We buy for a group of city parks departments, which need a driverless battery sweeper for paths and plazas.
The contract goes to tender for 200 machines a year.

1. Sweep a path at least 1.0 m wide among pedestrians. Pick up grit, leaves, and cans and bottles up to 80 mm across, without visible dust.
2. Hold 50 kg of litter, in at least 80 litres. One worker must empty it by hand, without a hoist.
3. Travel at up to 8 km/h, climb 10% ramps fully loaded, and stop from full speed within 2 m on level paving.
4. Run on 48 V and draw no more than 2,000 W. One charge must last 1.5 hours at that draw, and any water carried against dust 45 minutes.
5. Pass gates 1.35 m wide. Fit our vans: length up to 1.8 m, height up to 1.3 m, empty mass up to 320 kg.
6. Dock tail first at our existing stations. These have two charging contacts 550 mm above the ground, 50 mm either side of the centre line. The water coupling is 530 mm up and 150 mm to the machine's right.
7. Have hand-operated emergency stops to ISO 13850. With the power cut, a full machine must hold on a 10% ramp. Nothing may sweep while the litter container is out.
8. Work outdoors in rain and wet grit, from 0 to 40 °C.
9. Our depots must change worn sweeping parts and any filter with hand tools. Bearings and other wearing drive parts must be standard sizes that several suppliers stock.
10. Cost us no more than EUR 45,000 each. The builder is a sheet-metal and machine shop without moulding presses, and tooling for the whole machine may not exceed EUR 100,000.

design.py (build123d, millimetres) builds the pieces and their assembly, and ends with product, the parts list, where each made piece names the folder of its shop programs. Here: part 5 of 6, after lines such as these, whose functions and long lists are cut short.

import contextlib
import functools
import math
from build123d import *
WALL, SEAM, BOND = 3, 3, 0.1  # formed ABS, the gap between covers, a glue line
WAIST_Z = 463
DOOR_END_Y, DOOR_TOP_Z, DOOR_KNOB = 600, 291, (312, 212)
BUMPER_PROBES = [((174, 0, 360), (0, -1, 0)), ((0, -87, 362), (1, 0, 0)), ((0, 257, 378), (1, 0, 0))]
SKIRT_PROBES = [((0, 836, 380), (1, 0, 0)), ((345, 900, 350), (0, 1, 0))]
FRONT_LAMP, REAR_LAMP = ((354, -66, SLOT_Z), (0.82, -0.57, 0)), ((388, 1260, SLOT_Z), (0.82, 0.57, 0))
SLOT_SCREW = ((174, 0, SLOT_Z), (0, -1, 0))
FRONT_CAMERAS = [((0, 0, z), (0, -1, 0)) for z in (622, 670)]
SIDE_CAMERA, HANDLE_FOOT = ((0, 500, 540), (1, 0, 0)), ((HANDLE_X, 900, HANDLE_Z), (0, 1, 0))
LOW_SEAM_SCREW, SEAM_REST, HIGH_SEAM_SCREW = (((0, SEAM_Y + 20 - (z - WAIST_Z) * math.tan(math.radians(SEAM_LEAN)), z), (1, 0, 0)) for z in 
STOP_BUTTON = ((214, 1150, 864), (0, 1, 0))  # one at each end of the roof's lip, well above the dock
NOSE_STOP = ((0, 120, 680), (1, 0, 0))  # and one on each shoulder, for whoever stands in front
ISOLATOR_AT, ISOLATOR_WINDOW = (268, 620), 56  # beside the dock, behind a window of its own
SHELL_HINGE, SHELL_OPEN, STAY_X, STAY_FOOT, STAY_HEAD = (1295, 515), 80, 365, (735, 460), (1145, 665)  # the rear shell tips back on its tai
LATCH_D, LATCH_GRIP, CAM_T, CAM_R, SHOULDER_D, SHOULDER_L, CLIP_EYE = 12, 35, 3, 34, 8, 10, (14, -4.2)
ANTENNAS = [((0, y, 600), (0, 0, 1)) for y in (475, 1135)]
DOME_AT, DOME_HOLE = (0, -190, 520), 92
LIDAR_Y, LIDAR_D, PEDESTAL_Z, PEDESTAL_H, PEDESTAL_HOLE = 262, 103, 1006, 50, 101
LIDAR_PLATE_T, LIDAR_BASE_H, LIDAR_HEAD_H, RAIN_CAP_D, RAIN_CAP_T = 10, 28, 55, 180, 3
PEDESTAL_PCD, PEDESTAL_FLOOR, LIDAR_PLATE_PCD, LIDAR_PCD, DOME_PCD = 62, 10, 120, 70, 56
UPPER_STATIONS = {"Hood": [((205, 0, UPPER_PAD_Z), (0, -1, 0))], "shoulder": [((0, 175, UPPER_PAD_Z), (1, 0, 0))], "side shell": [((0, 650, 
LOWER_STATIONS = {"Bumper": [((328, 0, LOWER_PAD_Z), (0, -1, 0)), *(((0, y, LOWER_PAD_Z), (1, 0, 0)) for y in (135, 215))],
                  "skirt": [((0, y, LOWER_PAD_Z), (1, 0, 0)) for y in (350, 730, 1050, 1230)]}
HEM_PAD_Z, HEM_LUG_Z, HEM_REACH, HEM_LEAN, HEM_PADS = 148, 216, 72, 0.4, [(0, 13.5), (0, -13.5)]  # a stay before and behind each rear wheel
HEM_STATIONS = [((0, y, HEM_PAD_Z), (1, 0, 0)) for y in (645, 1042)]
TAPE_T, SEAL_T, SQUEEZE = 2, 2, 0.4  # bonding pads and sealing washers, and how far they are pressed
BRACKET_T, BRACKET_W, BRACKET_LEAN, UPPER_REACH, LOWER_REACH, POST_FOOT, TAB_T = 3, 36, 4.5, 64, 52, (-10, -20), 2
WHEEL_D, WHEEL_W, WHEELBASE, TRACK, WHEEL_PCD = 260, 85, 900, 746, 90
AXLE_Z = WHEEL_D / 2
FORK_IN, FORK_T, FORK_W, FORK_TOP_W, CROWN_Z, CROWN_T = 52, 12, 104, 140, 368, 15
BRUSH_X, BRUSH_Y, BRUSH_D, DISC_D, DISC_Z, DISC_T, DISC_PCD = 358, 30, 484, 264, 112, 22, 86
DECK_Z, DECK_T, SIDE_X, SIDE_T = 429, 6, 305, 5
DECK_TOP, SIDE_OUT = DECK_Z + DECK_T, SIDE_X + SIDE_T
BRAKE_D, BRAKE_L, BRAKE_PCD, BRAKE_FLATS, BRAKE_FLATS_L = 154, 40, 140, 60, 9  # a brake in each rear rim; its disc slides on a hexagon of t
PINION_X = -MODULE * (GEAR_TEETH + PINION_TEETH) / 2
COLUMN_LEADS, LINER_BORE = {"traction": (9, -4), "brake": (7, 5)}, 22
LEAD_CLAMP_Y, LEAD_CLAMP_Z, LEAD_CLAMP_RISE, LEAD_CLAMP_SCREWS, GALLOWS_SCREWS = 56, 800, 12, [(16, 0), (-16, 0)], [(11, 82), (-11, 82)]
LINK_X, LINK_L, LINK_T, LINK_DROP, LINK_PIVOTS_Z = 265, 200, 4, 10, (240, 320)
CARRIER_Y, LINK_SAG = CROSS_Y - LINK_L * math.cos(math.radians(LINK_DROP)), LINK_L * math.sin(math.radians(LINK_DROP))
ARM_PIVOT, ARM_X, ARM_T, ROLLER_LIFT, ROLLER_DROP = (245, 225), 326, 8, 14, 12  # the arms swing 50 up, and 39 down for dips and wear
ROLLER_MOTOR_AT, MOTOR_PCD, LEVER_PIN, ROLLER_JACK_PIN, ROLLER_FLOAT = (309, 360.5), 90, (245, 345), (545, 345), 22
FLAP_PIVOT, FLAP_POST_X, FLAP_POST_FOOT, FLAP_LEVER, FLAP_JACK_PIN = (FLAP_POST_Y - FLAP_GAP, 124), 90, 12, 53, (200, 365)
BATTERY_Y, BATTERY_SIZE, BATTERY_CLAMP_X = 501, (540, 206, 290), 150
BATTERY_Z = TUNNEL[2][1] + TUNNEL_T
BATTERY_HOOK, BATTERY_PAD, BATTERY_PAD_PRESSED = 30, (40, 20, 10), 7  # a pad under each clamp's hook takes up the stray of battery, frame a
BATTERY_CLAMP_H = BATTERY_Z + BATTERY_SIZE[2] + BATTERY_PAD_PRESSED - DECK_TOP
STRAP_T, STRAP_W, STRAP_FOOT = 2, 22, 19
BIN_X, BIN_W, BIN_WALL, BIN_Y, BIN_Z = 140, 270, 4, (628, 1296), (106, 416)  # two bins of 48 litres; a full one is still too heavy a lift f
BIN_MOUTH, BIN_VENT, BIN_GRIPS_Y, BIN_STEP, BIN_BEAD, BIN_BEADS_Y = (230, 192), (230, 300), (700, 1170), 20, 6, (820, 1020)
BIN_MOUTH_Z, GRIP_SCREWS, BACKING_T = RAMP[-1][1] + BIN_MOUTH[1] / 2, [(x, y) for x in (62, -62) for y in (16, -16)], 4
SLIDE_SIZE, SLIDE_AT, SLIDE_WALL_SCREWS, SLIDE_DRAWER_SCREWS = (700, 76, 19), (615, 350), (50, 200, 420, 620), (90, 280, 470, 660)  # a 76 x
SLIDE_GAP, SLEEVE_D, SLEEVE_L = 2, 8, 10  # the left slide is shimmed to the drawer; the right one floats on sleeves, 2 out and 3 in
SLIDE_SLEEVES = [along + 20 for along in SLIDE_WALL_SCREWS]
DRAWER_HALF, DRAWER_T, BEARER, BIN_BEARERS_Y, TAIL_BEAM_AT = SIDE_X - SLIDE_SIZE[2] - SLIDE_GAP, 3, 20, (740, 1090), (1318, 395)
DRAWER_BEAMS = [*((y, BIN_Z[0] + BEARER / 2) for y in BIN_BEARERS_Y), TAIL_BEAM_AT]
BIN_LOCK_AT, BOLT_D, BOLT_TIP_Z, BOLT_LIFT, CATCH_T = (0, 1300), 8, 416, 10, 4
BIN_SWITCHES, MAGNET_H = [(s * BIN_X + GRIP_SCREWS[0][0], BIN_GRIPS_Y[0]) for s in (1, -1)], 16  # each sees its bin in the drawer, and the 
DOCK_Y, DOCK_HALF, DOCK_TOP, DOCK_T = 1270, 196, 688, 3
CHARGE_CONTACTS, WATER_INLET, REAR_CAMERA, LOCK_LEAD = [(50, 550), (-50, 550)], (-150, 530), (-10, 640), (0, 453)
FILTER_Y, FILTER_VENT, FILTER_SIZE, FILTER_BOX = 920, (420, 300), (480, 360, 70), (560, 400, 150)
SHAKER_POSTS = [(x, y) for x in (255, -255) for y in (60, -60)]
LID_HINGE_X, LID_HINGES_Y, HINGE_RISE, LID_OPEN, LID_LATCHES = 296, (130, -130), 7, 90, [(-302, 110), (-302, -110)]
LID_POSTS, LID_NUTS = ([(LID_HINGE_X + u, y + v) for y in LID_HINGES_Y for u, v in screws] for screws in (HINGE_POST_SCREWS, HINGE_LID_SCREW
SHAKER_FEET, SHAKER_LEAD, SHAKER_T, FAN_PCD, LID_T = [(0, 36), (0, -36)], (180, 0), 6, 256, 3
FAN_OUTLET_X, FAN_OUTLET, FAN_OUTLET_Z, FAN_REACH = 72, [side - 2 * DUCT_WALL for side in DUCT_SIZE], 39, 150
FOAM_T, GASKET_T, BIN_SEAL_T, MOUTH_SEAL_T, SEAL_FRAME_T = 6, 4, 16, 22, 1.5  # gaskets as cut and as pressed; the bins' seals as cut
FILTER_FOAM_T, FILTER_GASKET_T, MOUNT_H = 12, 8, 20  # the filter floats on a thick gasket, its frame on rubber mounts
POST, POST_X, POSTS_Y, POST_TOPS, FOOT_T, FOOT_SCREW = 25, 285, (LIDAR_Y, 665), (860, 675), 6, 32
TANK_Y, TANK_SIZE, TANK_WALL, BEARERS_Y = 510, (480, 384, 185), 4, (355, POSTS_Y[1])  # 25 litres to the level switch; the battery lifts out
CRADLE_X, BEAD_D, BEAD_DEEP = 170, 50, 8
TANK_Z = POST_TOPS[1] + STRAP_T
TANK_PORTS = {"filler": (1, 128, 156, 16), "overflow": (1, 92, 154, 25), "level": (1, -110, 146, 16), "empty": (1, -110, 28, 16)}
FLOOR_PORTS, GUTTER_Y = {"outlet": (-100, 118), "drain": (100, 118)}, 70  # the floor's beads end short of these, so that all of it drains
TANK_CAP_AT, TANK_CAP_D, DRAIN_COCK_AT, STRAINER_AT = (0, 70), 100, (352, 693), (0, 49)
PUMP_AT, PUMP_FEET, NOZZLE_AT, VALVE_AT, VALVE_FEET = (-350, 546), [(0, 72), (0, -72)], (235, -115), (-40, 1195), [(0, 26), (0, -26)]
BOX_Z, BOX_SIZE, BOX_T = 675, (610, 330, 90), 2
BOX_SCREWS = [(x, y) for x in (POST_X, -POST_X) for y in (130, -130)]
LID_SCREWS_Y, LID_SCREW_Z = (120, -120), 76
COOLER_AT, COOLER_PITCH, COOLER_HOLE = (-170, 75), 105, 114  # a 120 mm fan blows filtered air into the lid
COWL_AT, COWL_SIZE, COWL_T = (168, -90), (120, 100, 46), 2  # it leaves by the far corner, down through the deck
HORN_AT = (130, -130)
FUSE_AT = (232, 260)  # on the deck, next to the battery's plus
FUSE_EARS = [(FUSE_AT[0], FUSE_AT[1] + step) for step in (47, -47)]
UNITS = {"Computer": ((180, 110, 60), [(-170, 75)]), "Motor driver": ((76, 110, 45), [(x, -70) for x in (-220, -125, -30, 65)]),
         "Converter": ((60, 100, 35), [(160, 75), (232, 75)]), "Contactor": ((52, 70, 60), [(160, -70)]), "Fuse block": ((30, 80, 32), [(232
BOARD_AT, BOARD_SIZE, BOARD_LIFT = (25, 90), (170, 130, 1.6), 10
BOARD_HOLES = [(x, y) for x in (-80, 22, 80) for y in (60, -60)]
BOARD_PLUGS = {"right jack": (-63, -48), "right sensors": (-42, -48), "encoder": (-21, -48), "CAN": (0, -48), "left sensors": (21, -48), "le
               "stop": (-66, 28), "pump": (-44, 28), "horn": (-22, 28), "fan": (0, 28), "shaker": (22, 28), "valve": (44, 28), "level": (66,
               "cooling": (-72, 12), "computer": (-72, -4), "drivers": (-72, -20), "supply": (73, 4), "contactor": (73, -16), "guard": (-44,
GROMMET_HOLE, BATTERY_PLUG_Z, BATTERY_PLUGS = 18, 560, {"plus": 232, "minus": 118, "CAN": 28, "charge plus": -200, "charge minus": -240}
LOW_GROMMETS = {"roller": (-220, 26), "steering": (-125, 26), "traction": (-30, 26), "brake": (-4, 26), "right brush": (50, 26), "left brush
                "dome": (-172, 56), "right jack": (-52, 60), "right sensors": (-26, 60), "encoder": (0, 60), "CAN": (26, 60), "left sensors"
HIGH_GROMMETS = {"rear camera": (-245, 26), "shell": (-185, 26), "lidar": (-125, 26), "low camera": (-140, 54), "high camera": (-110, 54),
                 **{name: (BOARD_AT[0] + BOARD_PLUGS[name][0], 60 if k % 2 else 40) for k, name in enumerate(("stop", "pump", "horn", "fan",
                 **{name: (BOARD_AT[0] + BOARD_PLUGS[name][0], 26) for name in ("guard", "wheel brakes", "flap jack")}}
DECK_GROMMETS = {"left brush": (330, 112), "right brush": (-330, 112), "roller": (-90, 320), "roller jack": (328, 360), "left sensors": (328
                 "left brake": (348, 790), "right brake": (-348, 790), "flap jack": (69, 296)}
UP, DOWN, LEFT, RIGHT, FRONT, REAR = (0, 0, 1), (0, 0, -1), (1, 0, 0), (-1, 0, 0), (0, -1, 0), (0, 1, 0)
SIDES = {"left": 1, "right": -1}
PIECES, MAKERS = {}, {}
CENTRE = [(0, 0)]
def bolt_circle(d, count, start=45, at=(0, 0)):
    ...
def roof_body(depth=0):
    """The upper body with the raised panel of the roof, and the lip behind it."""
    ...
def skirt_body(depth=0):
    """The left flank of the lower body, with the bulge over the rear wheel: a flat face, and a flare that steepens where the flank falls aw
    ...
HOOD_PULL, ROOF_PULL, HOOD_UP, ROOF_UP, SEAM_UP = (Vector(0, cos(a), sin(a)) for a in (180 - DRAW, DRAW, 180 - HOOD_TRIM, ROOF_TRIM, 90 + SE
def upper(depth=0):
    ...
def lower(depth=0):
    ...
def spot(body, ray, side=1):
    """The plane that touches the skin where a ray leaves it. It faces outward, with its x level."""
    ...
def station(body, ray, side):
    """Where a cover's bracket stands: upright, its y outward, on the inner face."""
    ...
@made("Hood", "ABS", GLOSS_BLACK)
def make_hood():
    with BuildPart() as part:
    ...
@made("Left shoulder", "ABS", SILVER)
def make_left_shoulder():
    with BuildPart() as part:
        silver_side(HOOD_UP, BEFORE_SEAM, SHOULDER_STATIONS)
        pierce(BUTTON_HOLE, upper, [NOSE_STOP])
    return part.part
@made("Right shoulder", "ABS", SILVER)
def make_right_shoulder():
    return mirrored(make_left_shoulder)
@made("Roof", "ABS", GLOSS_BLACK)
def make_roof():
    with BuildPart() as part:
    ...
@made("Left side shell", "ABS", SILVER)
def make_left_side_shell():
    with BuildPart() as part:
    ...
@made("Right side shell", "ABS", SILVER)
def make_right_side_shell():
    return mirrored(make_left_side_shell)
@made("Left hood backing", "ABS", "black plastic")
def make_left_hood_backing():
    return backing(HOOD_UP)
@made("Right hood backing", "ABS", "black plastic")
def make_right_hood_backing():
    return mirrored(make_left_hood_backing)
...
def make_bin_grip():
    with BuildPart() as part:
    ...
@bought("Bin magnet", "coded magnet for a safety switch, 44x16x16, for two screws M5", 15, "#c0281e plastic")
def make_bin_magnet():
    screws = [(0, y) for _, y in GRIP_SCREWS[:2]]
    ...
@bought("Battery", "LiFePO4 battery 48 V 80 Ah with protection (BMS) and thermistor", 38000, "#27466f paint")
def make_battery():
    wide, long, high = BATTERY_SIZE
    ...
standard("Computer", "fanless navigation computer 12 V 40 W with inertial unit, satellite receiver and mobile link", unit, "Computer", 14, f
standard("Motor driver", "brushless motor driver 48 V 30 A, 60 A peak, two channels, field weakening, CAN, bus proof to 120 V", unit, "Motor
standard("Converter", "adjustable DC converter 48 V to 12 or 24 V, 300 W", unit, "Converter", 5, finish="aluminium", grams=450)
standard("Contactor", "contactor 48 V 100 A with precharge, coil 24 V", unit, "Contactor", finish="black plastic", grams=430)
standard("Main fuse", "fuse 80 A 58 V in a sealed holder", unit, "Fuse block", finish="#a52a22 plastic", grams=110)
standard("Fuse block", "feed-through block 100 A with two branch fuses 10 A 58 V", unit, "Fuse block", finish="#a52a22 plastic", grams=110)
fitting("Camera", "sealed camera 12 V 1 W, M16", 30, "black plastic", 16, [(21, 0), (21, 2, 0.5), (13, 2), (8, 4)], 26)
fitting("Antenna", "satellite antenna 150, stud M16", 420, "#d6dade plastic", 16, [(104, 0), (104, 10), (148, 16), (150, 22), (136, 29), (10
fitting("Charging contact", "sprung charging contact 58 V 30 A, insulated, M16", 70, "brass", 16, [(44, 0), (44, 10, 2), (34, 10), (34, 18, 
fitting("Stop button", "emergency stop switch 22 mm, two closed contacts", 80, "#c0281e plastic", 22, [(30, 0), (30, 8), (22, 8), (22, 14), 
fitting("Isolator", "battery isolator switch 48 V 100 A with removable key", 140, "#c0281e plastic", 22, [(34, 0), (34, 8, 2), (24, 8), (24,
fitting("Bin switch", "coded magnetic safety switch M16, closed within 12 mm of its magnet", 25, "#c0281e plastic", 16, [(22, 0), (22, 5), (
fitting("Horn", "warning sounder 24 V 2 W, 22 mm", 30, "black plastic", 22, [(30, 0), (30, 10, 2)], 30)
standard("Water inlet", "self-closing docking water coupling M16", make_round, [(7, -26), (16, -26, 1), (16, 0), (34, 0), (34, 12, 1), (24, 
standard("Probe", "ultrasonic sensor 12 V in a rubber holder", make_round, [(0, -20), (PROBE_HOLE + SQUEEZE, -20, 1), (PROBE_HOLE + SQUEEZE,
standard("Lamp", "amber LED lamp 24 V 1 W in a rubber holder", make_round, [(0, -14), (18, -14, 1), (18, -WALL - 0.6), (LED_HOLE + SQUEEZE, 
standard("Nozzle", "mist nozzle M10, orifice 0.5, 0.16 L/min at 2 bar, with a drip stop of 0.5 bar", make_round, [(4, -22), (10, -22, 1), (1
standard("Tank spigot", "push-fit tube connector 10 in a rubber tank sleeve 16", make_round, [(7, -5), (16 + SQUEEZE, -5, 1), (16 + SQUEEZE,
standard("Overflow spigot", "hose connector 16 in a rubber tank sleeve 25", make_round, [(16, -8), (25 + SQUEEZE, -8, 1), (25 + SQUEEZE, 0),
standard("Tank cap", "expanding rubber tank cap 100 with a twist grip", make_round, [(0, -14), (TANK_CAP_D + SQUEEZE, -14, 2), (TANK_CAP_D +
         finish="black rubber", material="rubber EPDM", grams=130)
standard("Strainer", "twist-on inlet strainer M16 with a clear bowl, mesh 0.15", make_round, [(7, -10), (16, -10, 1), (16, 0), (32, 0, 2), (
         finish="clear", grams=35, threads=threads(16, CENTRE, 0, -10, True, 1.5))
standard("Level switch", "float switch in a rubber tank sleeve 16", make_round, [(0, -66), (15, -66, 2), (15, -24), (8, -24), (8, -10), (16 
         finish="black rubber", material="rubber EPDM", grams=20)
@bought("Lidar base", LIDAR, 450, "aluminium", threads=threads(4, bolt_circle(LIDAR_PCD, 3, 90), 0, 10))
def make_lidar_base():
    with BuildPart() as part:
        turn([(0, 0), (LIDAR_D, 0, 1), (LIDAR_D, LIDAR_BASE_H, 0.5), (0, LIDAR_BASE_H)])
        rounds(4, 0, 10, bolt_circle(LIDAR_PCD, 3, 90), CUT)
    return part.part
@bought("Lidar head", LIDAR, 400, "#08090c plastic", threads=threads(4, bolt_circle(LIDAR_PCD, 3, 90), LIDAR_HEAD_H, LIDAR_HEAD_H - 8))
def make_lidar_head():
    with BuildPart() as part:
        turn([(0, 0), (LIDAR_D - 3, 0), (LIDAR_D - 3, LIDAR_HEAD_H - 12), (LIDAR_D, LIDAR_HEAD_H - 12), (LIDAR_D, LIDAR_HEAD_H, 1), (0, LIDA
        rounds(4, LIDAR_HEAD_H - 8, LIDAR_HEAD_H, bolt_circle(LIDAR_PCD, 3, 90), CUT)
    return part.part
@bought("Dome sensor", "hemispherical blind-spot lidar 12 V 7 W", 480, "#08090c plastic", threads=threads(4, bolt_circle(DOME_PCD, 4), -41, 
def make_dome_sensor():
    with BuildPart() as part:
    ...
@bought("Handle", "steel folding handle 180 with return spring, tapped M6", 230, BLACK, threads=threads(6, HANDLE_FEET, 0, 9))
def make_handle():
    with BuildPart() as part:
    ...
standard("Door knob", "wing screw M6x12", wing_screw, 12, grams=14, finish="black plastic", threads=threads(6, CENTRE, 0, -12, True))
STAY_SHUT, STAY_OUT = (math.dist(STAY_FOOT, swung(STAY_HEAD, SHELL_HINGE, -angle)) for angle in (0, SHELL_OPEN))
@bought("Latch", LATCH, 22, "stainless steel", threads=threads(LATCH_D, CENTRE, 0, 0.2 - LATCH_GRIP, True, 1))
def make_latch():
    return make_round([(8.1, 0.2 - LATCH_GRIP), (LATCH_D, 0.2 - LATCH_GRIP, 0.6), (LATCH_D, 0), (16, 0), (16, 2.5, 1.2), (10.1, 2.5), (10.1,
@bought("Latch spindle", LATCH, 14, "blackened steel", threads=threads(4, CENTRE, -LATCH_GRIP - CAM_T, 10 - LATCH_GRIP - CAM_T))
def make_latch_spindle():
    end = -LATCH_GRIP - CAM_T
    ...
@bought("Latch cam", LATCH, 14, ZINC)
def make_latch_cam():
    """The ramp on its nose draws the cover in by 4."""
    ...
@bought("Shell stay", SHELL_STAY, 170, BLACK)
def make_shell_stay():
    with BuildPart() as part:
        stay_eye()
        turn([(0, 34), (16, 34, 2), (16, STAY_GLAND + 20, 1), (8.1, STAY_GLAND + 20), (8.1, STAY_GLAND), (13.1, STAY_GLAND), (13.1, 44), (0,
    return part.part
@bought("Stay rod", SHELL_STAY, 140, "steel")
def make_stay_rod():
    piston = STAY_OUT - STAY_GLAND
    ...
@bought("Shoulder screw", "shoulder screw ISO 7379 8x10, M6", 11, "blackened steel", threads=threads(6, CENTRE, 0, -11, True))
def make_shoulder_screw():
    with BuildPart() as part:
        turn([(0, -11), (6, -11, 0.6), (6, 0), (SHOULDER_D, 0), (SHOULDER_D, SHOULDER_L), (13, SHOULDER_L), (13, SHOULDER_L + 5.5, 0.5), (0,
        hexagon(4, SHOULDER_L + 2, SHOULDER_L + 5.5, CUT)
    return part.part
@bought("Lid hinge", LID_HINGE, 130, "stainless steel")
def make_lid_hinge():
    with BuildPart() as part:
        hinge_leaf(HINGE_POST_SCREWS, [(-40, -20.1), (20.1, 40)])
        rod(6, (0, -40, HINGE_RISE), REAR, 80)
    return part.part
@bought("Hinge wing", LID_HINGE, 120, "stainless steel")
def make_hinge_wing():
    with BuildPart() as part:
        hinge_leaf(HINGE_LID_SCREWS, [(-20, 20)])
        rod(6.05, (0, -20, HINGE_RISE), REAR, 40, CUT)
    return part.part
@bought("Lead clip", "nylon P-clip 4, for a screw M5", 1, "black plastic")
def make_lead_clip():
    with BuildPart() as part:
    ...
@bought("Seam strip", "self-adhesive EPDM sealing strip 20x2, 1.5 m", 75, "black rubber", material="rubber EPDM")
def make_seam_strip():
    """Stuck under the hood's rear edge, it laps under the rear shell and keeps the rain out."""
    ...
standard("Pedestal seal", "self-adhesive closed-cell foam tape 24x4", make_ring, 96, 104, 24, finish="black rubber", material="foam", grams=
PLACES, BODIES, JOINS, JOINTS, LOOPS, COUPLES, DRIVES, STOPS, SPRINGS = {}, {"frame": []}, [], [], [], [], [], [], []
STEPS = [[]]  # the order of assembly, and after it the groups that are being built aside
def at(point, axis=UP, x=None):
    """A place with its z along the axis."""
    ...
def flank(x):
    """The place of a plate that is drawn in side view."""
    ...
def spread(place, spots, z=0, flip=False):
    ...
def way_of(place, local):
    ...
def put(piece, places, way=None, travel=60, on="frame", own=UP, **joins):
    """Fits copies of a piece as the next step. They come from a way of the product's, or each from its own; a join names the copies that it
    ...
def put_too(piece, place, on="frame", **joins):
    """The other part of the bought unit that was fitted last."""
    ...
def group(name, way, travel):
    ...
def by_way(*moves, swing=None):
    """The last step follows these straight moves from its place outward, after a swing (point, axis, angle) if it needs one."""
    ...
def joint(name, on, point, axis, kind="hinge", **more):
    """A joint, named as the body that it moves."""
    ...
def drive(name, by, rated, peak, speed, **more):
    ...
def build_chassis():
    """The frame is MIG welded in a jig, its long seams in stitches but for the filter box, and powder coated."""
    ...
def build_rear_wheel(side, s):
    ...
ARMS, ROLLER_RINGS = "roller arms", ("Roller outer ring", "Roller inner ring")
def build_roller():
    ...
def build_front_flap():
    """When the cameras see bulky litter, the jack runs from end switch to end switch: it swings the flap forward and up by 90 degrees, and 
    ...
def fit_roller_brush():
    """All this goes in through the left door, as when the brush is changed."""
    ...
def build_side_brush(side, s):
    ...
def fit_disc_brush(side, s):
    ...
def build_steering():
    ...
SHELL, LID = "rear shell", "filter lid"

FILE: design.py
def build_dust_filter():
    floor, mitre = Pos(0, FILTER_Y, DECK_TOP), at((EXHAUST_AT[0], FILTER_Y + FAN_REACH + DUCT_L, EXHAUST_AT[1]), FRONT, RIGHT)
    frame, lid, top = (floor * Pos(0, 0, z) for z in (FILTER_GASKET_T + FILTER_SIZE[2], LID_Z, LID_POST_L))
    socket, latches = put("Duct socket", mitre, FRONT, glue=["Dock plate-1"]), {}
    put("Duct gasket", mitre * MITRE_PLANE.location * Pos(0, -2, -FOAM_T), FRONT, glue=socket)
    panel = put("Filter", floor * Pos(0, 0, FILTER_GASKET_T), travel=170)
    put_too("Filter gasket", floor, glue=panel, rests=["Deck-1"])  # with the lid open it only lies between its pegs
    joint(LID, "frame", (top * Pos(LID_HINGE_X, 0, HINGE_RISE)).position, REAR, range=[0, LID_OPEN], after=latches, holds_by=["Lid hinge-1", "Hinge wing-1"])
    with group(LID, UP, 180):
        plate = put("Filter lid", lid, on=LID)
        put("Clinch nut M6", spread(lid, bolt_circle(FAN_PCD, 4, 0) + LID_NUTS, flip=True), on=LID, press=plate)
        put("Lid grommet", lid * Pos(*SHAKER_LEAD), travel=15, on=LID)
        put("Lid gasket", lid * Pos(0, 0, -FOAM_T), DOWN, on=LID, glue=plate)
        fan = put("Fan", top, on=LID) + put_too("Impeller", top, "fan")
        put(screw(6, 12), spread(top, bolt_circle(FAN_PCD, 4, 0), 4), on=LID)
        put("Exhaust duct", mitre, REAR, on=LID, glue=fan[:1])
        put("Short pillar", spread(lid, SHAKER_POSTS, flip=True), on=LID)
        with group("shaker", DOWN, 80):
            put("Shaker frame", frame, on=LID)
            put("Shaker mount", spread(frame, SHAKER_POSTS, SHAKER_T), on=LID)
            put("Shaker", frame * Pos(0, 0, SHAKER_T), on=LID)
            put(screw(5, 10), spread(frame, SHAKER_FEET, SHAKER_T + 5), on=LID)
        put(screw(6, 60), spread(top, SHAKER_POSTS), travel=70, on=LID)
        for y in LID_HINGES_Y:
            put("Hinge wing", top * Pos(LID_HINGE_X, y), on=LID)
            put_too("Lid hinge", top * Pos(LID_HINGE_X, y))
        put(screw(6, 12), spread(top, LID_NUTS, LID_T), on=LID)
        for name, point in zip(("rear lid latch", "front lid latch"), LID_LATCHES):
            latches.update(fit_latch(name, top * Pos(*point) * Rot(0, 0, 90), LID_T, LID))
    put(screw(6, 12), spread(top, LID_POSTS, LID_T))
    for name, place in zip(latches, PLACES["Latch"]):
        fit_cam(name, place)
    latches.update({"left latch": 90, "right latch": 90, SHELL: SHELL_OPEN})
    STOPS.append({"joint": LID, "at": 0, "between": ["Shaker frame-1", *panel]})
    joint("fan", LID, (lid * Pos(0, 0, 95)).position, UP)
    drive("fan", fan, 0.25, 0.5, 16800)


def on_dock(point):
    return at((point[0], DOCK_Y, point[1]), REAR)


def build_deck_gear():
    deck = Pos(0, 0, DECK_TOP)
    put("Main fuse", deck * Pos(*FUSE_AT))
    put(screw(4, 8), spread(deck, FUSE_EARS, 3))
    panel_mount("Horn", at((*HORN_AT, DECK_Z), DOWN), DECK_T, 22)
    for piece, points in (("Charging contact", CHARGE_CONTACTS), ("Water inlet", [WATER_INLET]), ("Camera", [REAR_CAMERA])):
        for point in points:
            panel_mount(piece, on_dock(point), DOCK_T)
    panel_mount("Isolator", on_dock(ISOLATOR_AT), LINK_T, 22)
    for piece, middle, screws in (("Pump", PUMP_AT, PUMP_FEET), ("Fill valve", VALVE_AT, VALVE_FEET)):
        put(piece, deck * Pos(*middle))
        put(screw(5, 10), spread(deck * Pos(*middle), screws, 5))
    put("Strainer", deck * Pos(*PUMP_AT) * Pos(*STRAINER_AT, 60))
    cock = deck * Pos(*DRAIN_COCK_AT)
    put("Drain cock", cock)
    put_too("Cock plug", cock, "drain cock")
    panel_nut(cock, DECK_T)
    joint("drain cock", "frame", (cock * Pos(0, 0, COCK_PLUG_Z)).position, LEFT, range=[0, 90], holds_by=["Cock plug-1", "Drain cock-1"])
    for point in BIN_SWITCHES:
        panel_mount("Bin switch", deck * Pos(*point), DECK_T)
    put("Lid grommet", on_dock(LOCK_LEAD) * Pos(0, 0, -DOCK_T), travel=15)
    put("Nozzle", spread(Pos(), [(s * NOZZLE_AT[0], NOZZLE_AT[1]) for s in (1, -1)], DECK_Z, True), travel=30)
    lock = deck * Pos(*BIN_LOCK_AT)
    put("Bin lock", lock, travel=25)
    put_too("Bin bolt", lock, "bin bolt")
    put(screw(5, 10), spread(lock, LOCK_FEET, 5), travel=25)
    joint("bin bolt", "frame", lock.position, UP, "slide", range=[0, BOLT_LIFT])


def build_upper_frame():
    level = POST_TOPS[1] - POST / 2
    with group("upper frame", UP, 340):
        posts = []
        for piece, beam, y, top in zip(("Front post", "Rear post"), ("Cross rail", "Tank bearer"), POSTS_Y, POST_TOPS):
            with group(f"hoop of the {piece.lower()}s", REAR, 60):
                rail = put(beam, at((-RAIL_L / 2, y, top - POST / 2), LEFT, REAR))
                for s in (1, -1):
                    posts += put(piece, Pos(s * POST_X, y, FRAME_FOOT_TOP) * Rot(0, 0, 180), (s, 0, 0), weld=rail)
                    put("Frame foot", Pos(s * POST_X, y, DECK_TOP), DOWN, weld=posts[-1:])
            if piece == "Front post":
                rails = [put("Side rail", at((s * POST_X, y + POST / 2, level), REAR), weld=[post])[0] for s, post in zip((1, -1), posts)]
                put("Mast plate", Pos(0, y, PEDESTAL_Z - FOOT_T), weld=put("Mast", Pos(0, y, top), weld=rail))
        JOINS.extend([*pair, "weld"] for pair in zip(rails, posts[2:]))
        bearers = put("Tank bearer", at((-RAIL_L / 2, BEARERS_Y[0], level), LEFT, REAR), UP, weld=rails) + rail
        for bearer, y in zip(bearers, BEARERS_Y):
            put("Rivet nut M5", [Pos(x, y, POST_TOPS[1]) for x in BEARER_NUTS_X], travel=20, crimp=[bearer])
        for x, z in BOX_SCREWS:
            put("Rivet nut M5", BOX * Pos(x, z), travel=20, crimp=[posts[x < 0]])
        put("Rail bush", at((0, LIDAR_Y, POST_TOPS[0] - POST), DOWN), travel=35, press=["Cross rail-1"])
        put("Dowel", spread(Pos(0, LIDAR_Y, PEDESTAL_Z), PEDESTAL_DOWELS, -FOOT_T), press=["Mast plate-1"])
    for s in (1, -1):
        put(screw(6, 12), spread(Pos(), [p for p in FOOT_SCREWS if s * p[0] > 0], FRAME_FOOT_TOP))
        by_way((0, 0, 100), (200 * s, 0, 0))


def tank_port(name, out=0):
    if name in FLOOR_PORTS:
        return Pos(*FLOOR_PORTS[name]) * at((0, TANK_Y, TANK_Z - out), DOWN)
    side, y, z, _ = TANK_PORTS[name]
    return at((side * (TANK_SIZE[0] / 2 + out), TANK_Y + y, TANK_Z + z), (side, 0, 0))


def fit_battery_and_tank():
    deck = Pos(0, 0, DECK_TOP)
    put("Battery", Pos(0, BATTERY_Y, BATTERY_Z), travel=340)
    for k, (x, y) in enumerate(CLAMP_SCREWS, 1):
        place = deck * Pos(x, y) * Rot(0, 0, 180 * (y > BATTERY_Y))
        with group(f"battery clamp {k}", UP, 260):
            clamp = put("Battery clamp", place)
            put("Battery pad", place * Pos(0, STRAP_FOOT + BATTERY_HOOK - BATTERY_PAD[1] / 2, BATTERY_CLAMP_H), DOWN, glue=clamp)
    put(screw(6, 10), spread(deck, CLAMP_SCREWS, LID_T))
    put("Tank cradle", [Pos(s * CRADLE_X, TANK_Y, POST_TOPS[1]) for s in (1, -1)])
    put(button(5, 10), spread(Pos(), [(s * CRADLE_X, y) for s in (1, -1) for y in BEARERS_Y], TANK_Z))
    with group("tank", UP, 200):
        tank = put("Water tank", Pos(0, TANK_Y, TANK_Z))
        for piece, names in (("Tank spigot", ["filler", *FLOOR_PORTS]), ("Overflow spigot", ["overflow"]), ("Level switch", ["level", "empty"])):
            put(piece, [tank_port(name) for name in names], travel=80, press=tank)
        put("Tank cap", Pos(*TANK_CAP_AT) * Pos(0, TANK_Y, TANK_Z + TANK_SIZE[2]), press=tank)
    for y in BEARERS_Y:
        place = Pos(0, y, POST_TOPS[1]) * Rot(0, 0, 90)
        put("Tank strap", place, travel=190)
        put(screw(5, 10), spread(place, [(0, STRAP_X), (0, -STRAP_X)], STRAP_T))


BOX = at((0, LIDAR_Y - POST / 2, BOX_Z), FRONT)


def panel_nut(place, sheet, d=16, on="frame"):
    inside = place * Pos(0, 0, SQUEEZE - sheet) * Rot(180, 0, 0)
    put(f"Seal washer M{d}", inside, travel=40, on=on)
    put(f"Panel nut M{d}", inside * Pos(0, 0, SEAL_T), travel=40, on=on)


def panel_mount(piece, place, sheet, d=16, on="frame"):
    put(piece, place, on=on)
    panel_nut(place, sheet, d, on)


def fit_latch(name, place, sheet, on):
    """A quarter turn frees it; its cam points along the place's x."""
    unit = put("Latch", place, on=on) + put_too("Latch spindle", place, name)
    panel_nut(place, sheet, LATCH_D, on)
    joint(name, on, place.position, way_of(place, UP), range=[0, 90], holds_by=unit)
    return {name: 90}


def fit_cam(name, place):
    put("Latch cam", place, travel=12, on=name, own=DOWN)
    put(button(4, 8), spread(place, CENTRE, -LATCH_GRIP - CAM_T, True), travel=12, on=name)


def build_electronics():
    x, y = BOX_SIZE[0] / 2, BOX_SIZE[1] / 2
    board = BOX * Pos(*BOARD_AT)
    with group("electronics box", UP, 360):
        box = put("Electronics box", BOX)
        put("Clinch nut M4", spread(BOX, [ear for name in UNITS for ear in unit_ears(name)], flip=True), press=box)
        put("Clinch nut M4", [BOX * at((s * (x - BOX_T), v, LID_SCREW_Z), (-s, 0, 0)) for s in (1, -1) for v in LID_SCREWS_Y], press=box)
        put("Standoff", spread(board, BOARD_HOLES), own=DOWN, press=box)
        put("Box grommet", [BOX * at((u, s * (y - BOX_T), w), (0, s, 0)) for s, row in ((-1, LOW_GROMMETS), (1, HIGH_GROMMETS)) for u, w in row.values()], travel=15)
        put("Controller board", board * Pos(0, 0, BOARD_LIFT), travel=100)
        put(screw(3, 6), spread(board, BOARD_HOLES, BOARD_LIFT + BOARD_SIZE[2]), travel=100)
        for name, (_, spots) in UNITS.items():
            put(name, spread(BOX, spots, BOX_T), travel=100)
            put(screw(4, 8), spread(BOX, unit_ears(name), BOX_T + 3), travel=100)
    by_way((0, -40, 0), (0, 0, 360))
    put(screw(5, 10), spread(BOX, BOX_SCREWS, BOX_T), travel=100)
    with group("box lid", FRONT, 40):
        lid = put("Box lid", BOX)
        put("Box gasket", BOX * Pos(0, 0, BOX_SIZE[2] + GASKET_T - FOAM_T), own=DOWN, glue=lid)
        for piece, middle, screws, flange in (("Cooling fan", COOLER_AT, COOLER_SCREWS, 4), ("Air cowl", COWL_AT, COWL_SCREWS, COWL_T)):
            place = BOX * Pos(*middle, LID_OUT)
            put("Clinch nut M4", spread(place, screws, -BOX_T, True), press=lid)
            put(piece, place)
            put(screw(4, 8), spread(place, screws, flange))
    by_way((0, -30, 0), (0, 0, 430))
    put(button(4, 8), [BOX * at((s * (x + BOX_T), v, LID_SCREW_Z), (s, 0, 0)) for s in (1, -1) for v in LID_SCREWS_Y])


def bond_brackets(to, rays, sides, high, nuts=True, on="frame"):
    """Brackets, bonded into a cover on pads of elastic adhesive. Gives the places of their screws."""
    piece, body, reach = ("Shell bracket", upper, UPPER_REACH) if high else ("Skirt bracket", lower, LOWER_REACH)
    screws = []
    for place in (station(body, ray, s) for ray in rays for s in sides):
        x, y, _ = (place * Pos(0, -reach)).position
        pad = put("Bonding pad", place * ON_PAD, on=on, own=DOWN, glue=to)
        if not nuts:
            put(piece, place, travel=50, on=on, own=FRONT, glue=pad)
            continue
        with group(f"{piece.lower()} {len(PLACES.get(piece, [])) + 1}", way_of(place, FRONT), 50):
            put("Clinch nut M6", spread(Pos(), [(x, y)], DECK_TOP + BRACKET_T if high else DECK_Z - BRACKET_T, not high), travel=10, press=put(piece, place, glue=pad))
        screws += spread(Pos(), [(x, y)], DECK_Z if high else DECK_TOP, high)
    return screws


def hem_screw(ray, s):
    return (station(skirt_body, ray, s) * Pos(0, -HEM_REACH, HEM_LUG_Z - HEM_PAD_Z)).position


def bond_hem_stays(side, s, to):
    for k, ray in enumerate(HEM_STATIONS, 1):
        place = station(skirt_body, ray, s)
        pads = put("Bonding pad", spread(place * Rot(HEM_LEAN - 90, 0, 0), HEM_PADS), own=DOWN, glue=to)
        with group(f"{side} hem stay {k}", way_of(place, FRONT), 50):
            put("Clinch nut M6", Pos(hem_screw(ray, s)) * Pos(0, 0, BRACKET_T), travel=10, press=put("Hem stay", place, glue=pads))


def fit_probes(to, rays, sides):
    put("Probe", [spot(lower, ray, s).offset(BOND).location for ray in rays for s in sides], press=to)


def fit_lamp(to, lens_piece, ray, s):
    place = spot(lower, ray, s).location
    put("Lamp", place, travel=25, own=DOWN, press=to)
    put(lens_piece, Pos(), way_of(place, UP), glue=to)


def fit_in_skin(piece, body, rays, s=1, proud=0, d=16, on="frame"):
    for ray in rays:
        panel_mount(piece, spot(body, ray, s).offset(proud).location, WALL + proud, d, on)


TAB_PAD, SEAM_PAD, SHELL_PLUG = Pos(-39, 0), Pos(-50, 0), ((0, 800, WAIST_Z), UP)


def inside(body, ray, s=1):
    """A place one pad under a cover's inner face, its x to the tail."""
    return spot(body, ray, s).offset(-WALL - TAPE_T + SQUEEZE).location * Rot(0, 0, 90 - 90 * s)


def door_tab(y, s):
    return inside(lower, ((0, y, DOOR_KNOB[1]), LEFT), s)


def bond_tab(piece, place, pad_at, to, nut=True):
    """A tab across a seam, with a buffer for the next cover and a nut for its screw."""
    pad = put("Bonding pad", place * pad_at, own=DOWN, glue=to)
    with group(f"{piece.lower()} {len(PLACES.get(piece, [])) + 1}", way_of(place, DOWN), 30):
        tab = put(piece, place, glue=pad)
        if nut:
            put("Clinch nut M6", spread(place, CENTRE, -TAB_T, True), press=tab)
        put("Buffer", place, glue=tab)


def build_lower_covers():
    with group("bumper", FRONT, 560):
        bumper = put("Bumper", Pos())
        put("Slot window", Pos(), REAR, glue=bumper)
        put("Name plate", Pos(), FRONT, glue=bumper)
        screws = bond_brackets(bumper, LOWER_STATIONS["Bumper"], (1, -1), False)
        fit_probes(bumper, BUMPER_PROBES, (1, -1))
        for side, s in SIDES.items():
            fit_lamp(bumper, f"{side.title()} front lens", FRONT_LAMP, s)
            fit_clip(slot_clip(s))
            bond_tab("Door tab", door_tab(DOOR_KNOB[0], s), TAB_PAD, bumper)
    put(screw(6, 16), screws)
    for side, s in SIDES.items():
        with group(f"{side} skirt", (s, 0, 0), 160):
            skirt = put(f"{side.title()} skirt", Pos())
            screws = bond_brackets(skirt, LOWER_STATIONS["skirt"], (s,), False)
            bond_hem_stays(side, s, skirt)
            fit_probes(skirt, SKIRT_PROBES, (s,))
            fit_lamp(skirt, f"{side.title()} rear lens", REAR_LAMP, s)
        seats = [at(hem_screw(ray, s), DOWN) * Pos(0, 0, LINK_T) for ray in HEM_STATIONS]
        put("Washer M6", seats)
        put(screw(6, 16), screws + [seat * Pos(0, 0, 1.6) for seat in seats])


def fit_doors():
    """Each is hooked behind its skirt and swung shut."""
    for side, s in SIDES.items():
        hook = door_tab(DOOR_END_Y, s)
        with group(f"{side} door", (s, 0, 0), 60):
            pad = put("Bonding pad", hook * TAB_PAD, own=DOWN, glue=put(f"{side.title()} door", Pos()))
            put("Door tab", hook, own=DOWN, glue=pad)
        by_way((s, -20, 0), (60 * s, 0, 0), swing=(hook.position, UP, 3 * s))
        put("Door knob", spot(lower, ((0, *DOOR_KNOB), LEFT), s).offset(BOND).location)


def build_hood():
    dome = at(DOME_AT, FRONT)
    with group("hood", UP, 600):
        hood = put("Hood", Pos())
        put("Dome ring", dome, glue=hood)
        put("Dome sensor", dome)
        put(screw(4, 12), spread(dome, bolt_circle(DOME_PCD, 4), -45, True))
        fit_in_skin("Camera", upper, FRONT_CAMERAS)
        screws = bond_brackets(hood, UPPER_STATIONS["Hood"], (1, -1), True)
        for side, s in SIDES.items():
            strip = put(f"{side.title()} hood backing", Pos(), -HOOD_PULL, 30, glue=hood)
            screws += bond_brackets(put(f"{side.title()} shoulder", Pos(), (s, 0, 0), glue=hood + strip), UPPER_STATIONS["shoulder"], (s,), True)
            fit_in_skin("Stop button", upper, [NOSE_STOP], s, BOND, 22)
        put("Seam strip", Pos(), DOWN, 80, glue=hood + ["Left shoulder-1", "Right shoulder-1"])
        for side, s in SIDES.items():
            bond_tab("Seam tab", inside(upper, SEAM_REST, s), SEAM_PAD, [f"{side.title()} shoulder-1"], nut=False)
    put(screw(6, 16), screws, travel=20)


def seam_clip(s):
    return inside(upper, HIGH_SEAM_SCREW, s) * Pos(0, 0, TAPE_T - SQUEEZE - BOND)


def slot_clip(s):
    return spot(lower, SLOT_SCREW, s).offset(-2 * WALL - 3 * BOND).location * Rot(0, 0, -90)


def fit_clip(place, on="frame"):
    """A screw through a cover holds a lead on its inside."""
    put(button(5, 12), place * Pos(0, 0, WALL + 3 * BOND), on=on)
    put("Lead clip", place, travel=20, on=on, own=DOWN)
    put("Lock nut M5", spread(place, CENTRE, -2, True), travel=20, on=on)


def fit_stay(side, s):
    """It hangs on the rear shell, its foot with it."""
    stay, rod = f"{side} stay", f"{side} stay rod"
    foot, head = (Vector(s * STAY_X, *end) for end in (STAY_FOOT, STAY_HEAD))
    unit = put("Shell stay", at(foot, head - foot), (-s, 0, 0), 30, stay) + put_too("Stay rod", at(head, foot - head), rod)
    put("Stay foot", stay_foot(s), DOWN)
    for point, on in ((head, SHELL), (foot, "frame")):
        put("Shoulder screw", at(point, (-s, 0, 0)) * Pos(0, 0, -SHOULDER_L / 2), travel=30, on=on)
    joint(stay, "frame", foot, LEFT)
    joint(rod, stay, (foot + head) / 2, (head - foot).normalized(), "slide", range=[0, STAY_OUT - STAY_SHUT])
    LOOPS.append({"between": [rod, SHELL], "at": list(head), "axis": LEFT})
    return unit


def build_rear_shell():
    """A quarter turn of two latches frees it. It tips back past its balance, with its sensors plugged in, and lays filter and tank bare."""
    put("Dowel", spread(Pos(), shell_pins(), DECK_Z), press=["Deck-1"])
    hinges, latches = {s: at((s * HINGE_X, *SHELL_HINGE), (-s, 0, 0)) for s in (1, -1)}, {}
    joint(SHELL, "frame", (0, *SHELL_HINGE), RIGHT, range=[0, SHELL_OPEN], after=latches, holds_by=["Shell stay-1", "Stay rod-1"])
    with group(SHELL, UP, 450):
        roof, plug = put("Roof", Pos(), on=SHELL), inside(roof_body, SHELL_PLUG)
        fit_in_skin("Antenna", roof_body, ANTENNAS, on=SHELL)
        put("Shell plug", plug, on=SHELL, own=DOWN, glue=put("Bonding pad", plug, on=SHELL, own=DOWN, glue=roof))
        for side, s in SIDES.items():
            strip = put(f"{side.title()} roof backing", Pos(), -ROOF_UP, 30, SHELL, glue=roof)
            panel = put(f"{side.title()} side shell", Pos(), (s, 0, 0), on=SHELL, glue=roof + strip)
            bond_brackets(panel, UPPER_STATIONS["side shell"], (s,), True, nuts=False, on=SHELL)
            for name, to, way, seat in (("hinge", roof, FRONT, hinges[s]), ("stay", panel, (-s, 0, 0), at((s * (STAY_X + SHOULDER_L / 2), *STAY_HEAD), (-s, 0, 0)))):
                put("Insert M6", seat, travel=20, on=SHELL, press=put(f"{side.title()} {name} block", Pos(), way, on=SHELL, glue=to))
            fit_in_skin("Camera", upper, [SIDE_CAMERA], s, 2 * BOND, on=SHELL)  # its rim stands on the curve of the flank
            fit_in_skin("Stop button", roof_body, [STOP_BUTTON], s, 2 * BOND, 22, SHELL)
            latches.update(fit_latch(f"{side} latch", shell_latch(s), WALL + 2 * BOND, SHELL))
            fit_cam(f"{side} latch", shell_latch(s))
            put("Shell post", shell_posts()[s < 0])  # it goes on with the shell, hanging on the hook, and so finds its place
            by_way((-s * 30, 0, 0), swing=(shell_latch(s).position, way_of(shell_latch(s), UP), -40))
            fit_clip(seam_clip(s), SHELL)
            stay = fit_stay(side, s)
    by_way((0, 0, 11), (0, 12, 0), (0, 0, 80), (0, 30, 0), (0, 0, 400))
    put("Shoulder screw", list(hinges.values()), travel=30, on=SHELL)
    for seat in spread(Pos(), shell_feet(), DECK_Z, True):
        put(screw(6, 12), seat)
        by_way((0, 0, -30), (math.copysign(12, seat.position.X), 0, 0), (0, 0, -380))  # from below, inside the skirt
    STOPS.extend([{"joint": SHELL, "at": 0, "between": [f"Shell bracket-{len(PLACES['Shell bracket'])}", "Deck-1"]}, {"joint": SHELL, "at": SHELL_OPEN, "between": stay}])

def build_lidar():
    foot = Pos(0, LIDAR_Y, PEDESTAL_Z)
    plate = foot * Pos(0, 0, PEDESTAL_H)
    cap = plate * Pos(0, 0, LIDAR_PLATE_T + LIDAR_BASE_H + LIDAR_HEAD_H)
    with group("pedestal", UP, 60):
        pedestal = put("Pedestal", foot)
        put("Pedestal seal", foot * Pos(0, 0, 13), DOWN, glue=pedestal)
        put("Mast grommet", foot, press=pedestal)
        with group("lidar", UP, 40):
            put("Lidar plate", plate)
            put("Lidar base", plate * Pos(0, 0, LIDAR_PLATE_T))
            put_too("Lidar head", plate * Pos(0, 0, LIDAR_PLATE_T + LIDAR_BASE_H))
            put(screw(4, 16), spread(plate, bolt_circle(LIDAR_PCD, 3, 90), flip=True))
        put(screw(4, 16), spread(plate, bolt_circle(LIDAR_PLATE_PCD, 4), LIDAR_PLATE_T))
        put("Rain cap", cap)
        put(button(4, 8), spread(cap, bolt_circle(LIDAR_PCD, 3, 90), RAIN_CAP_T))
    put(screw(5, 16), spread(foot, PEDESTAL_SCREWS, -FOOT_T, True))


def build_bin(side, s, bearers):
    with group(f"{side} bin", UP, 380):
        put("Bin", Pos(s * BIN_X, 0), on="bin", rests=bearers)
        for y in BIN_GRIPS_Y:
            seat = Pos(s * BIN_X, y, BIN_Z[1] - BIN_STEP)
            put("Backing plate", seat * Pos(0, 0, -BIN_WALL - BACKING_T), on="bin")
            by_way((0, 0, -10), (0, FILTER_Y - y, 0), (0, 0, 70))
            put("Bin grip", seat, on="bin")
            shared = GRIP_SCREWS[:2] if y == BIN_GRIPS_Y[0] else []
            put(button(5, 12), spread(seat, GRIP_SCREWS[len(shared):], 2), on="bin")
            if shared:
                put("Bin magnet", seat * Pos(shared[0][0], 0, 2), on="bin")
                put(button(5, 16), spread(seat, shared, 6), on="bin")


def build_drawer():
    """It runs right out of the tail and stays on its slides; the bins lift out of it one by one."""
    inner = DRAWER_HALF - DRAWER_T
    with group("drawer", REAR, 780):
        first = put("Drawer side", flank(inner), on="bin")
        bearers = put("Drawer bearer", [at((-inner, *point), LEFT) for point in DRAWER_BEAMS], RIGHT, on="bin", weld=first)
        put("Drawer side", flank(-DRAWER_HALF), RIGHT, on="bin", weld=bearers)
        put("Drawer catch", flank(-CATCH_T / 2), UP, on="bin", weld=bearers[2:])
        put("Tail bracket", Pos(), REAR, on="bin", weld=bearers[2:])
        for side, s in SIDES.items():
            shim = SLIDE_GAP if side == "left" else 0
            place = at((s * (DRAWER_HALF + shim + SLIDE_SIZE[2]), *SLIDE_AT), REAR, (-s, 0, 0))
            seats = [place * at((SLIDE_SIZE[2], 0, z), LEFT) for z in SLIDE_DRAWER_SCREWS]
            if shim:
                put("Slide shim", seats, (s, 0, 0), on="bin")  # as thick as centres the drawer
            put("Inner slide", place, (s, 0, 0), on="bin")
            put_too("Middle slide", place, f"{side} slide")
            put_too("Outer slide", place)
            put(button(5, 12), [seat * Pos(0, 0, shim + DRAWER_T) for seat in seats], on="bin")
        put("Buffer", spread(handle_seat(BEHIND_TAIL), HANDLE_FEET, LID_T), on="bin")
        put("Tail panel", Pos(), REAR, on="bin")
        put("Buffer", spread(handle_seat(-SQUEEZE), HANDLE_FEET), on="bin")
        put("Handle", handle_seat(TAPE_T - SQUEEZE), on="bin")
        put(screw(6, 16), spread(handle_seat(BEHIND_TAIL), HANDLE_FEET, flip=True), on="bin")
        for side, s in SIDES.items():
            build_bin(side, s, bearers[:2])
    STEPS[-1][-1]["aside"] = {"Bin bolt-1": [0, 0, BOLT_LIFT]}
    put(screw(5, 10), [at((SIDE_OUT, SLIDE_AT[0] + along, SLIDE_AT[1]), LEFT) for along in SLIDE_WALL_SCREWS])
    seats = [at((SLIDE_GAP - SIDE_X, SLIDE_AT[0] + along, SLIDE_AT[1]), RIGHT) for along in SLIDE_SLEEVES]
    for piece, out in (("Slide sleeve", 0), ("Wide washer M5", SLEEVE_L), (screw(5, 16), SLEEVE_L + 1.2)):
        put(piece, [seat * Pos(0, 0, out) for seat in seats])
    for name, on, members, first in (("left slide", "frame", ["Middle slide-1", "Outer slide-1"], {}), ("bin", "left slide", ["Inner slide-1", "Middle slide-1"], {}),
                                     ("right slide", "frame", ["Middle slide-2", "Outer slide-2"], {"bin": SLIDE_STROKE})):
        joint(name, on, (0, WHEELBASE, SLIDE_AT[1]), REAR, "slide", range=[0, SLIDE_STROKE], after={"bin bolt": BOLT_LIFT, **first})
        STOPS.extend({"joint": name, "at": end, "between": members} for end in (0, SLIDE_STROKE))


def build():
    build_chassis()
    for side, s in SIDES.items():
        build_rear_wheel(side, s)
        build_side_brush(side, s)
    build_roller()
    build_front_flap()
    build_steering()
    build_deck_gear()
    build_upper_frame()
    fit_battery_and_tank()
    build_dust_filter()
    build_electronics()
    build_drawer()
    build_lower_covers()
    fit_roller_brush()
    fit_doors()
    build_hood()
    build_lidar()
    build_rear_shell()
    for side, s in SIDES.items():
        fit_disc_brush(side, s)

def copies(piece):
    return [place * MAKERS[piece]() for place in PLACES[piece]]


# ---------------------------------------------------------------- Harness and hoses
RED, ORANGE, BLUE = "#b3261e plastic", "#d9721e plastic", "#3d7fc4 plastic"


def cable(d, *corners, finish="black rubber"):
    """A lead along corners (x, y, z) on the frame or (x, y, z, body), each rounded to a little over three diameters."""
    points, bodies = [Vector(tuple(c)[:3]) for c in corners], [(*c, "frame")[3] for c in corners]
    legs = [b - a for a, b in zip(points, points[1:])]
    ways = [leg.normalized() for leg in legs]
    wanted = [0, *(3.5 * d * math.tan(math.radians(a.get_angle(b)) / 2) for a, b in zip(ways, ways[1:])), 0]
    room = [min(1, (leg.length - 0.5) / (a + b + 0.01)) for leg, a, b in zip(legs, wanted, wanted[1:])]
    through = [[bodies[0], points[0], ways[0]]]
    for k in range(1, len(legs)):
        back = wanted[k] * min(room[k - 1], room[k])
        if back > 0.5:
            through += [[bodies[k], points[k] - ways[k - 1] * back, ways[k - 1]], [bodies[k], points[k] + ways[k] * back, ways[k]]]
    return {"d": d, "finish": finish, "through": [*through, [bodies[-1], points[-1], ways[-1]]]}


def inbox(*points):
    return [(BOX * Pos(*point)).position for point in points]


def to_board(name, high):
    """The corners over a socket of the board and in it."""
    x, y = (a + b for a, b in zip(BOARD_AT, BOARD_PLUGS[name]))
    return (x, y, high), (x, y, BOARD_LIFT + BOARD_SIZE[2])


def from_below(name, z, end):
    """A lead's last corners: under its grommet at height z, and up to the unit whose lower face is at end, or to the board."""
    x, w = LOW_GROMMETS[name]
    return inbox((x, z - BOX_Z, w), *([(x, -110, w), *to_board(name, w)] if end == "board" else [(x, end, w)]))


def from_above(name, z, end=130):
    x, w = HIGH_GROMMETS[name]
    return inbox((x, z - BOX_Z, w), *(to_board(name, w) if end == "board" else [(x, end, w)]))


def tail(body, ray, behind, s=1, stub=22):
    """The first corners of a lead that leaves a unit in the skin."""
    return [spot(body, ray, s).offset(-depth).origin for depth in (behind, behind + stub)]


def behind_dock(point, deep, y):
    """The first corners of a lead that leaves a unit in the dock plate."""
    return [(point[0], DOCK_Y - deep, point[1]), (point[0], y, point[1])]


def power_leads():
    plug = {name: (x, BATTERY_Y - BATTERY_SIZE[1] / 2 - 14, BATTERY_PLUG_Z) for name, x in BATTERY_PLUGS.items()}
    drop = {name: [p, (p[0], 335, p[2]), (p[0], 335, 472)] for name, p in plug.items()}
    feed, back = ([*behind_dock((ISOLATOR_AT[0] + step, ISOLATOR_AT[1]), 30, y), (298, y, z), (298, 745, z), (316, 695, z)] for step, y, z in ((5, 1175, 474), (-5, 1157, 492)))
    u, v = FUSE_AT
    leads = [cable(8, plug["plus"], (u, v + 28, BATTERY_PLUG_Z), (u, v + 28, DECK_TOP + 32), finish=RED),
             cable(8, (u, v - 40, 460), (u, 178, 460), (316, 178, 474), *feed[::-1], finish=RED),
             cable(8, *back, (316, 224, 492), *from_below("plus", 478, -110), finish=RED),
             cable(8, *drop["minus"], *from_below("minus", 472, -120), *inbox((103, -85, 26))),
             cable(4, *drop["CAN"], *from_below("CAN", 472, "board")),
             cable(8, *inbox((232, -30, 24), (232, 0, 24), (174, 0, 24), (174, -35, 24)), finish=RED),
             cable(8, *inbox((146, -35, 30), (146, 13, 30), (88, 13, 30), (88, -15, 26)), finish=RED),
             *(cable(8, *inbox((x + 76, -15, 24), (x + 76, 13, 24), (x + 19, 13, 24), (x + 19, -15, 24)), finish=ORANGE) for x, _ in UNITS["Motor driver"][1][:3]),
             *(cable(5, *inbox((247, -42, 24), (275, -42, 24), (275, v, 62), (x, v, 62), (x, v, 37)), finish=ORANGE) for (x, _), v in zip(UNITS["Converter"][1], (75, 50))),
             cable(6, *inbox((145, 94, 37), (145, 94, 60), *to_board("supply", 60))),
             cable(5, *inbox((226, 110, 37), (226, 110, 82), (-104, 110, 82), (-104, 110, 62))),
             cable(4, *inbox((-80, 88, 40), *to_board("computer", 40))),
             cable(4, *inbox((*COOLER_AT, LID_OUT), (*COOLER_AT, 74), *to_board("cooling", 74))),
             cable(4, *inbox((145, -50, 62), (145, -50, 78), *to_board("contactor", 78))),
             cable(4, *inbox((-13, -25, 47), (-13, -25, 72), *to_board("drivers", 72)))]
    for contact, name, x in zip(CHARGE_CONTACTS, ("charge plus", "charge minus"), (-328, -312)):
        leads.append(cable(6, *behind_dock(contact, 26, 1530 + x), (x, 1530 + x, 538), (x, 665 + x, 538), (plug[name][0], 665 + x, BATTERY_PLUG_Z), plug[name], finish=RED if "plus" in name else "black rubber"))
    return leads


def lane(name, x, z, y, top, end="board"):
    """The corners of a lead that runs forward along a side at x and z, rises at y, and goes over the box."""
    return [(x, y, z), (x, y, top), *from_above(name, top, end)]


def over_lid_hinge(y, x, z):
    """A loop from the filter's lid to the left side."""
    return [(230, y, 680, LID), (x, y, 680), (x, y, z), (x - 38, 835, z), (x - 38, 745, z)]


def over_shell_hinge(x, z):
    """A loop from the rear shell, close past the axis of its hinges."""
    return [(x, 1240, 740, SHELL), (x, 1292, 560, SHELL), (x, 1292, z), (x, 1170, z)]


def through_clip(place, on="frame"):
    return [(*(place * Pos(CLIP_EYE[0], y, CLIP_EYE[1])).position, on) for y in (-24, 24)]


def motor_leads():
    fork, level, hole = "steering", CROWN_Z - LEAD_CLAMP_RISE, DECK_GROMMETS["roller jack"]
    leads = [*(cable(d, (socket, 12, level + 4, fork), (socket, back, level, fork), (x, back, level, fork), (x, 0, level, fork), (x, 0, LEAD_CLAMP_Z + 45), (LOW_GROMMETS[name][0], 112, LEAD_CLAMP_Z + 45),
                     (LOW_GROMMETS[name][0], 112, 468), *from_below(name, 468, -125), finish=ORANGE) for (name, (d, x)), socket, back in zip(COLUMN_LEADS.items(), (117, 102), (124, 108))),
             cable(9, (185 - ARM_X, *ROLLER_MOTOR_AT, ARMS), (-20, *ROLLER_MOTOR_AT, ARMS), (-20, 250, 372), (-90, 250, 385), (*DECK_GROMMETS["roller"], 385), (*DECK_GROMMETS["roller"], 472),
                   *from_below("roller", 472, -125), finish=ORANGE),
             cable(8, (PINION_X, 30, 640), (PINION_X, 100, 640), (PINION_X, 100, 478), *from_below("steering", 478, -125), finish=ORANGE),
             cable(4, (25, 30, 544), (40, 105, 544), (40, 105, 490), *from_below("encoder", 490, "board")),
             cable(5, (ROLLER_JACK_X - 18, 450, 386, "roller jack"), (324, 450, 386, "roller jack"), (324, 405, 345), (*hole, 385), (*hole, 456), (104, 320, 456), *from_below("roller jack", 456, "board")),
             cable(6, (42, FILTER_Y, 710, LID), (130, FILTER_Y, 710, LID), *over_lid_hinge(FILTER_Y + 30, 342, 524), (320, 695, 524), *lane("fan", 320, 524, 306, 880)),
             cable(5, (55, FILTER_Y, 547, LID), (SHAKER_LEAD[0], FILTER_Y, 547, LID), (SHAKER_LEAD[0], FILTER_Y, 680, LID), *over_lid_hinge(FILTER_Y, 334, 524), (312, 695, 524), *lane("shaker", 312, 524, 290, 873)),
             cable(5, (-FLAP_POST_X, 221, 325, "flap jack"), (-FLAP_POST_X, 255, 325, "flap jack"), (*DECK_GROMMETS["flap jack"], 325), (*DECK_GROMMETS["flap jack"], 868), *from_above("flap jack", 868, "board")),
             cable(4, (VALVE_AT[0], VALVE_AT[1] - 17, 490), (VALVE_AT[0], 1140, 490), (-304, 1140, 490), *lane("valve", -304, 490, 300, 905)),
             cable(4, (*HORN_AT, DECK_Z + 30), (*HORN_AT, 500), (50, 40, 780), (20, 90, 873), *from_above("horn", 873, "board")),
             cable(5, (PUMP_AT[0], 506, 490), (PUMP_AT[0], 506, 760), (-240, 480, 895), (-19, 330, 895), *from_above("pump", 895, "board"))]
    for side, s in SIDES.items():
        carrier, hole, brake, jack, x = f"{side} carrier", DECK_GROMMETS[f"{side} brush"], DECK_GROMMETS[f"{side} brake"], f"{side} jack", s * LINK_X
        leads += [cable(7, (s * BRUSH_X, 56, 270, carrier), (s * 340, 175, 270, carrier), (hole[0], 175, 392), (*hole, 392), (*hole, 492), (s * 240, 172, 492), *from_below(f"{side} brush", 456, -125), finish=ORANGE),
                  cable(4, (s * 325, WHEELBASE - BRAKE_D / 2, AXLE_Z), (s * 325, 806, AXLE_Z), (s * 314, brake[1], 180), (s * 314, brake[1], 375), (*brake, 395), (*brake, 508), (s * 304, 700, 508),
                        *lane("wheel brakes", s * 304, 508, 310, 912)),
                  cable(5, (x, CARRIER_Y + 61, 585, jack), (x, 98, 585, jack), (x, 98, 690, jack), (x, 138, 690), (x, 138, 478), (s * 235, 185, 478), *from_below(jack, 486, "board"))]
    return leads
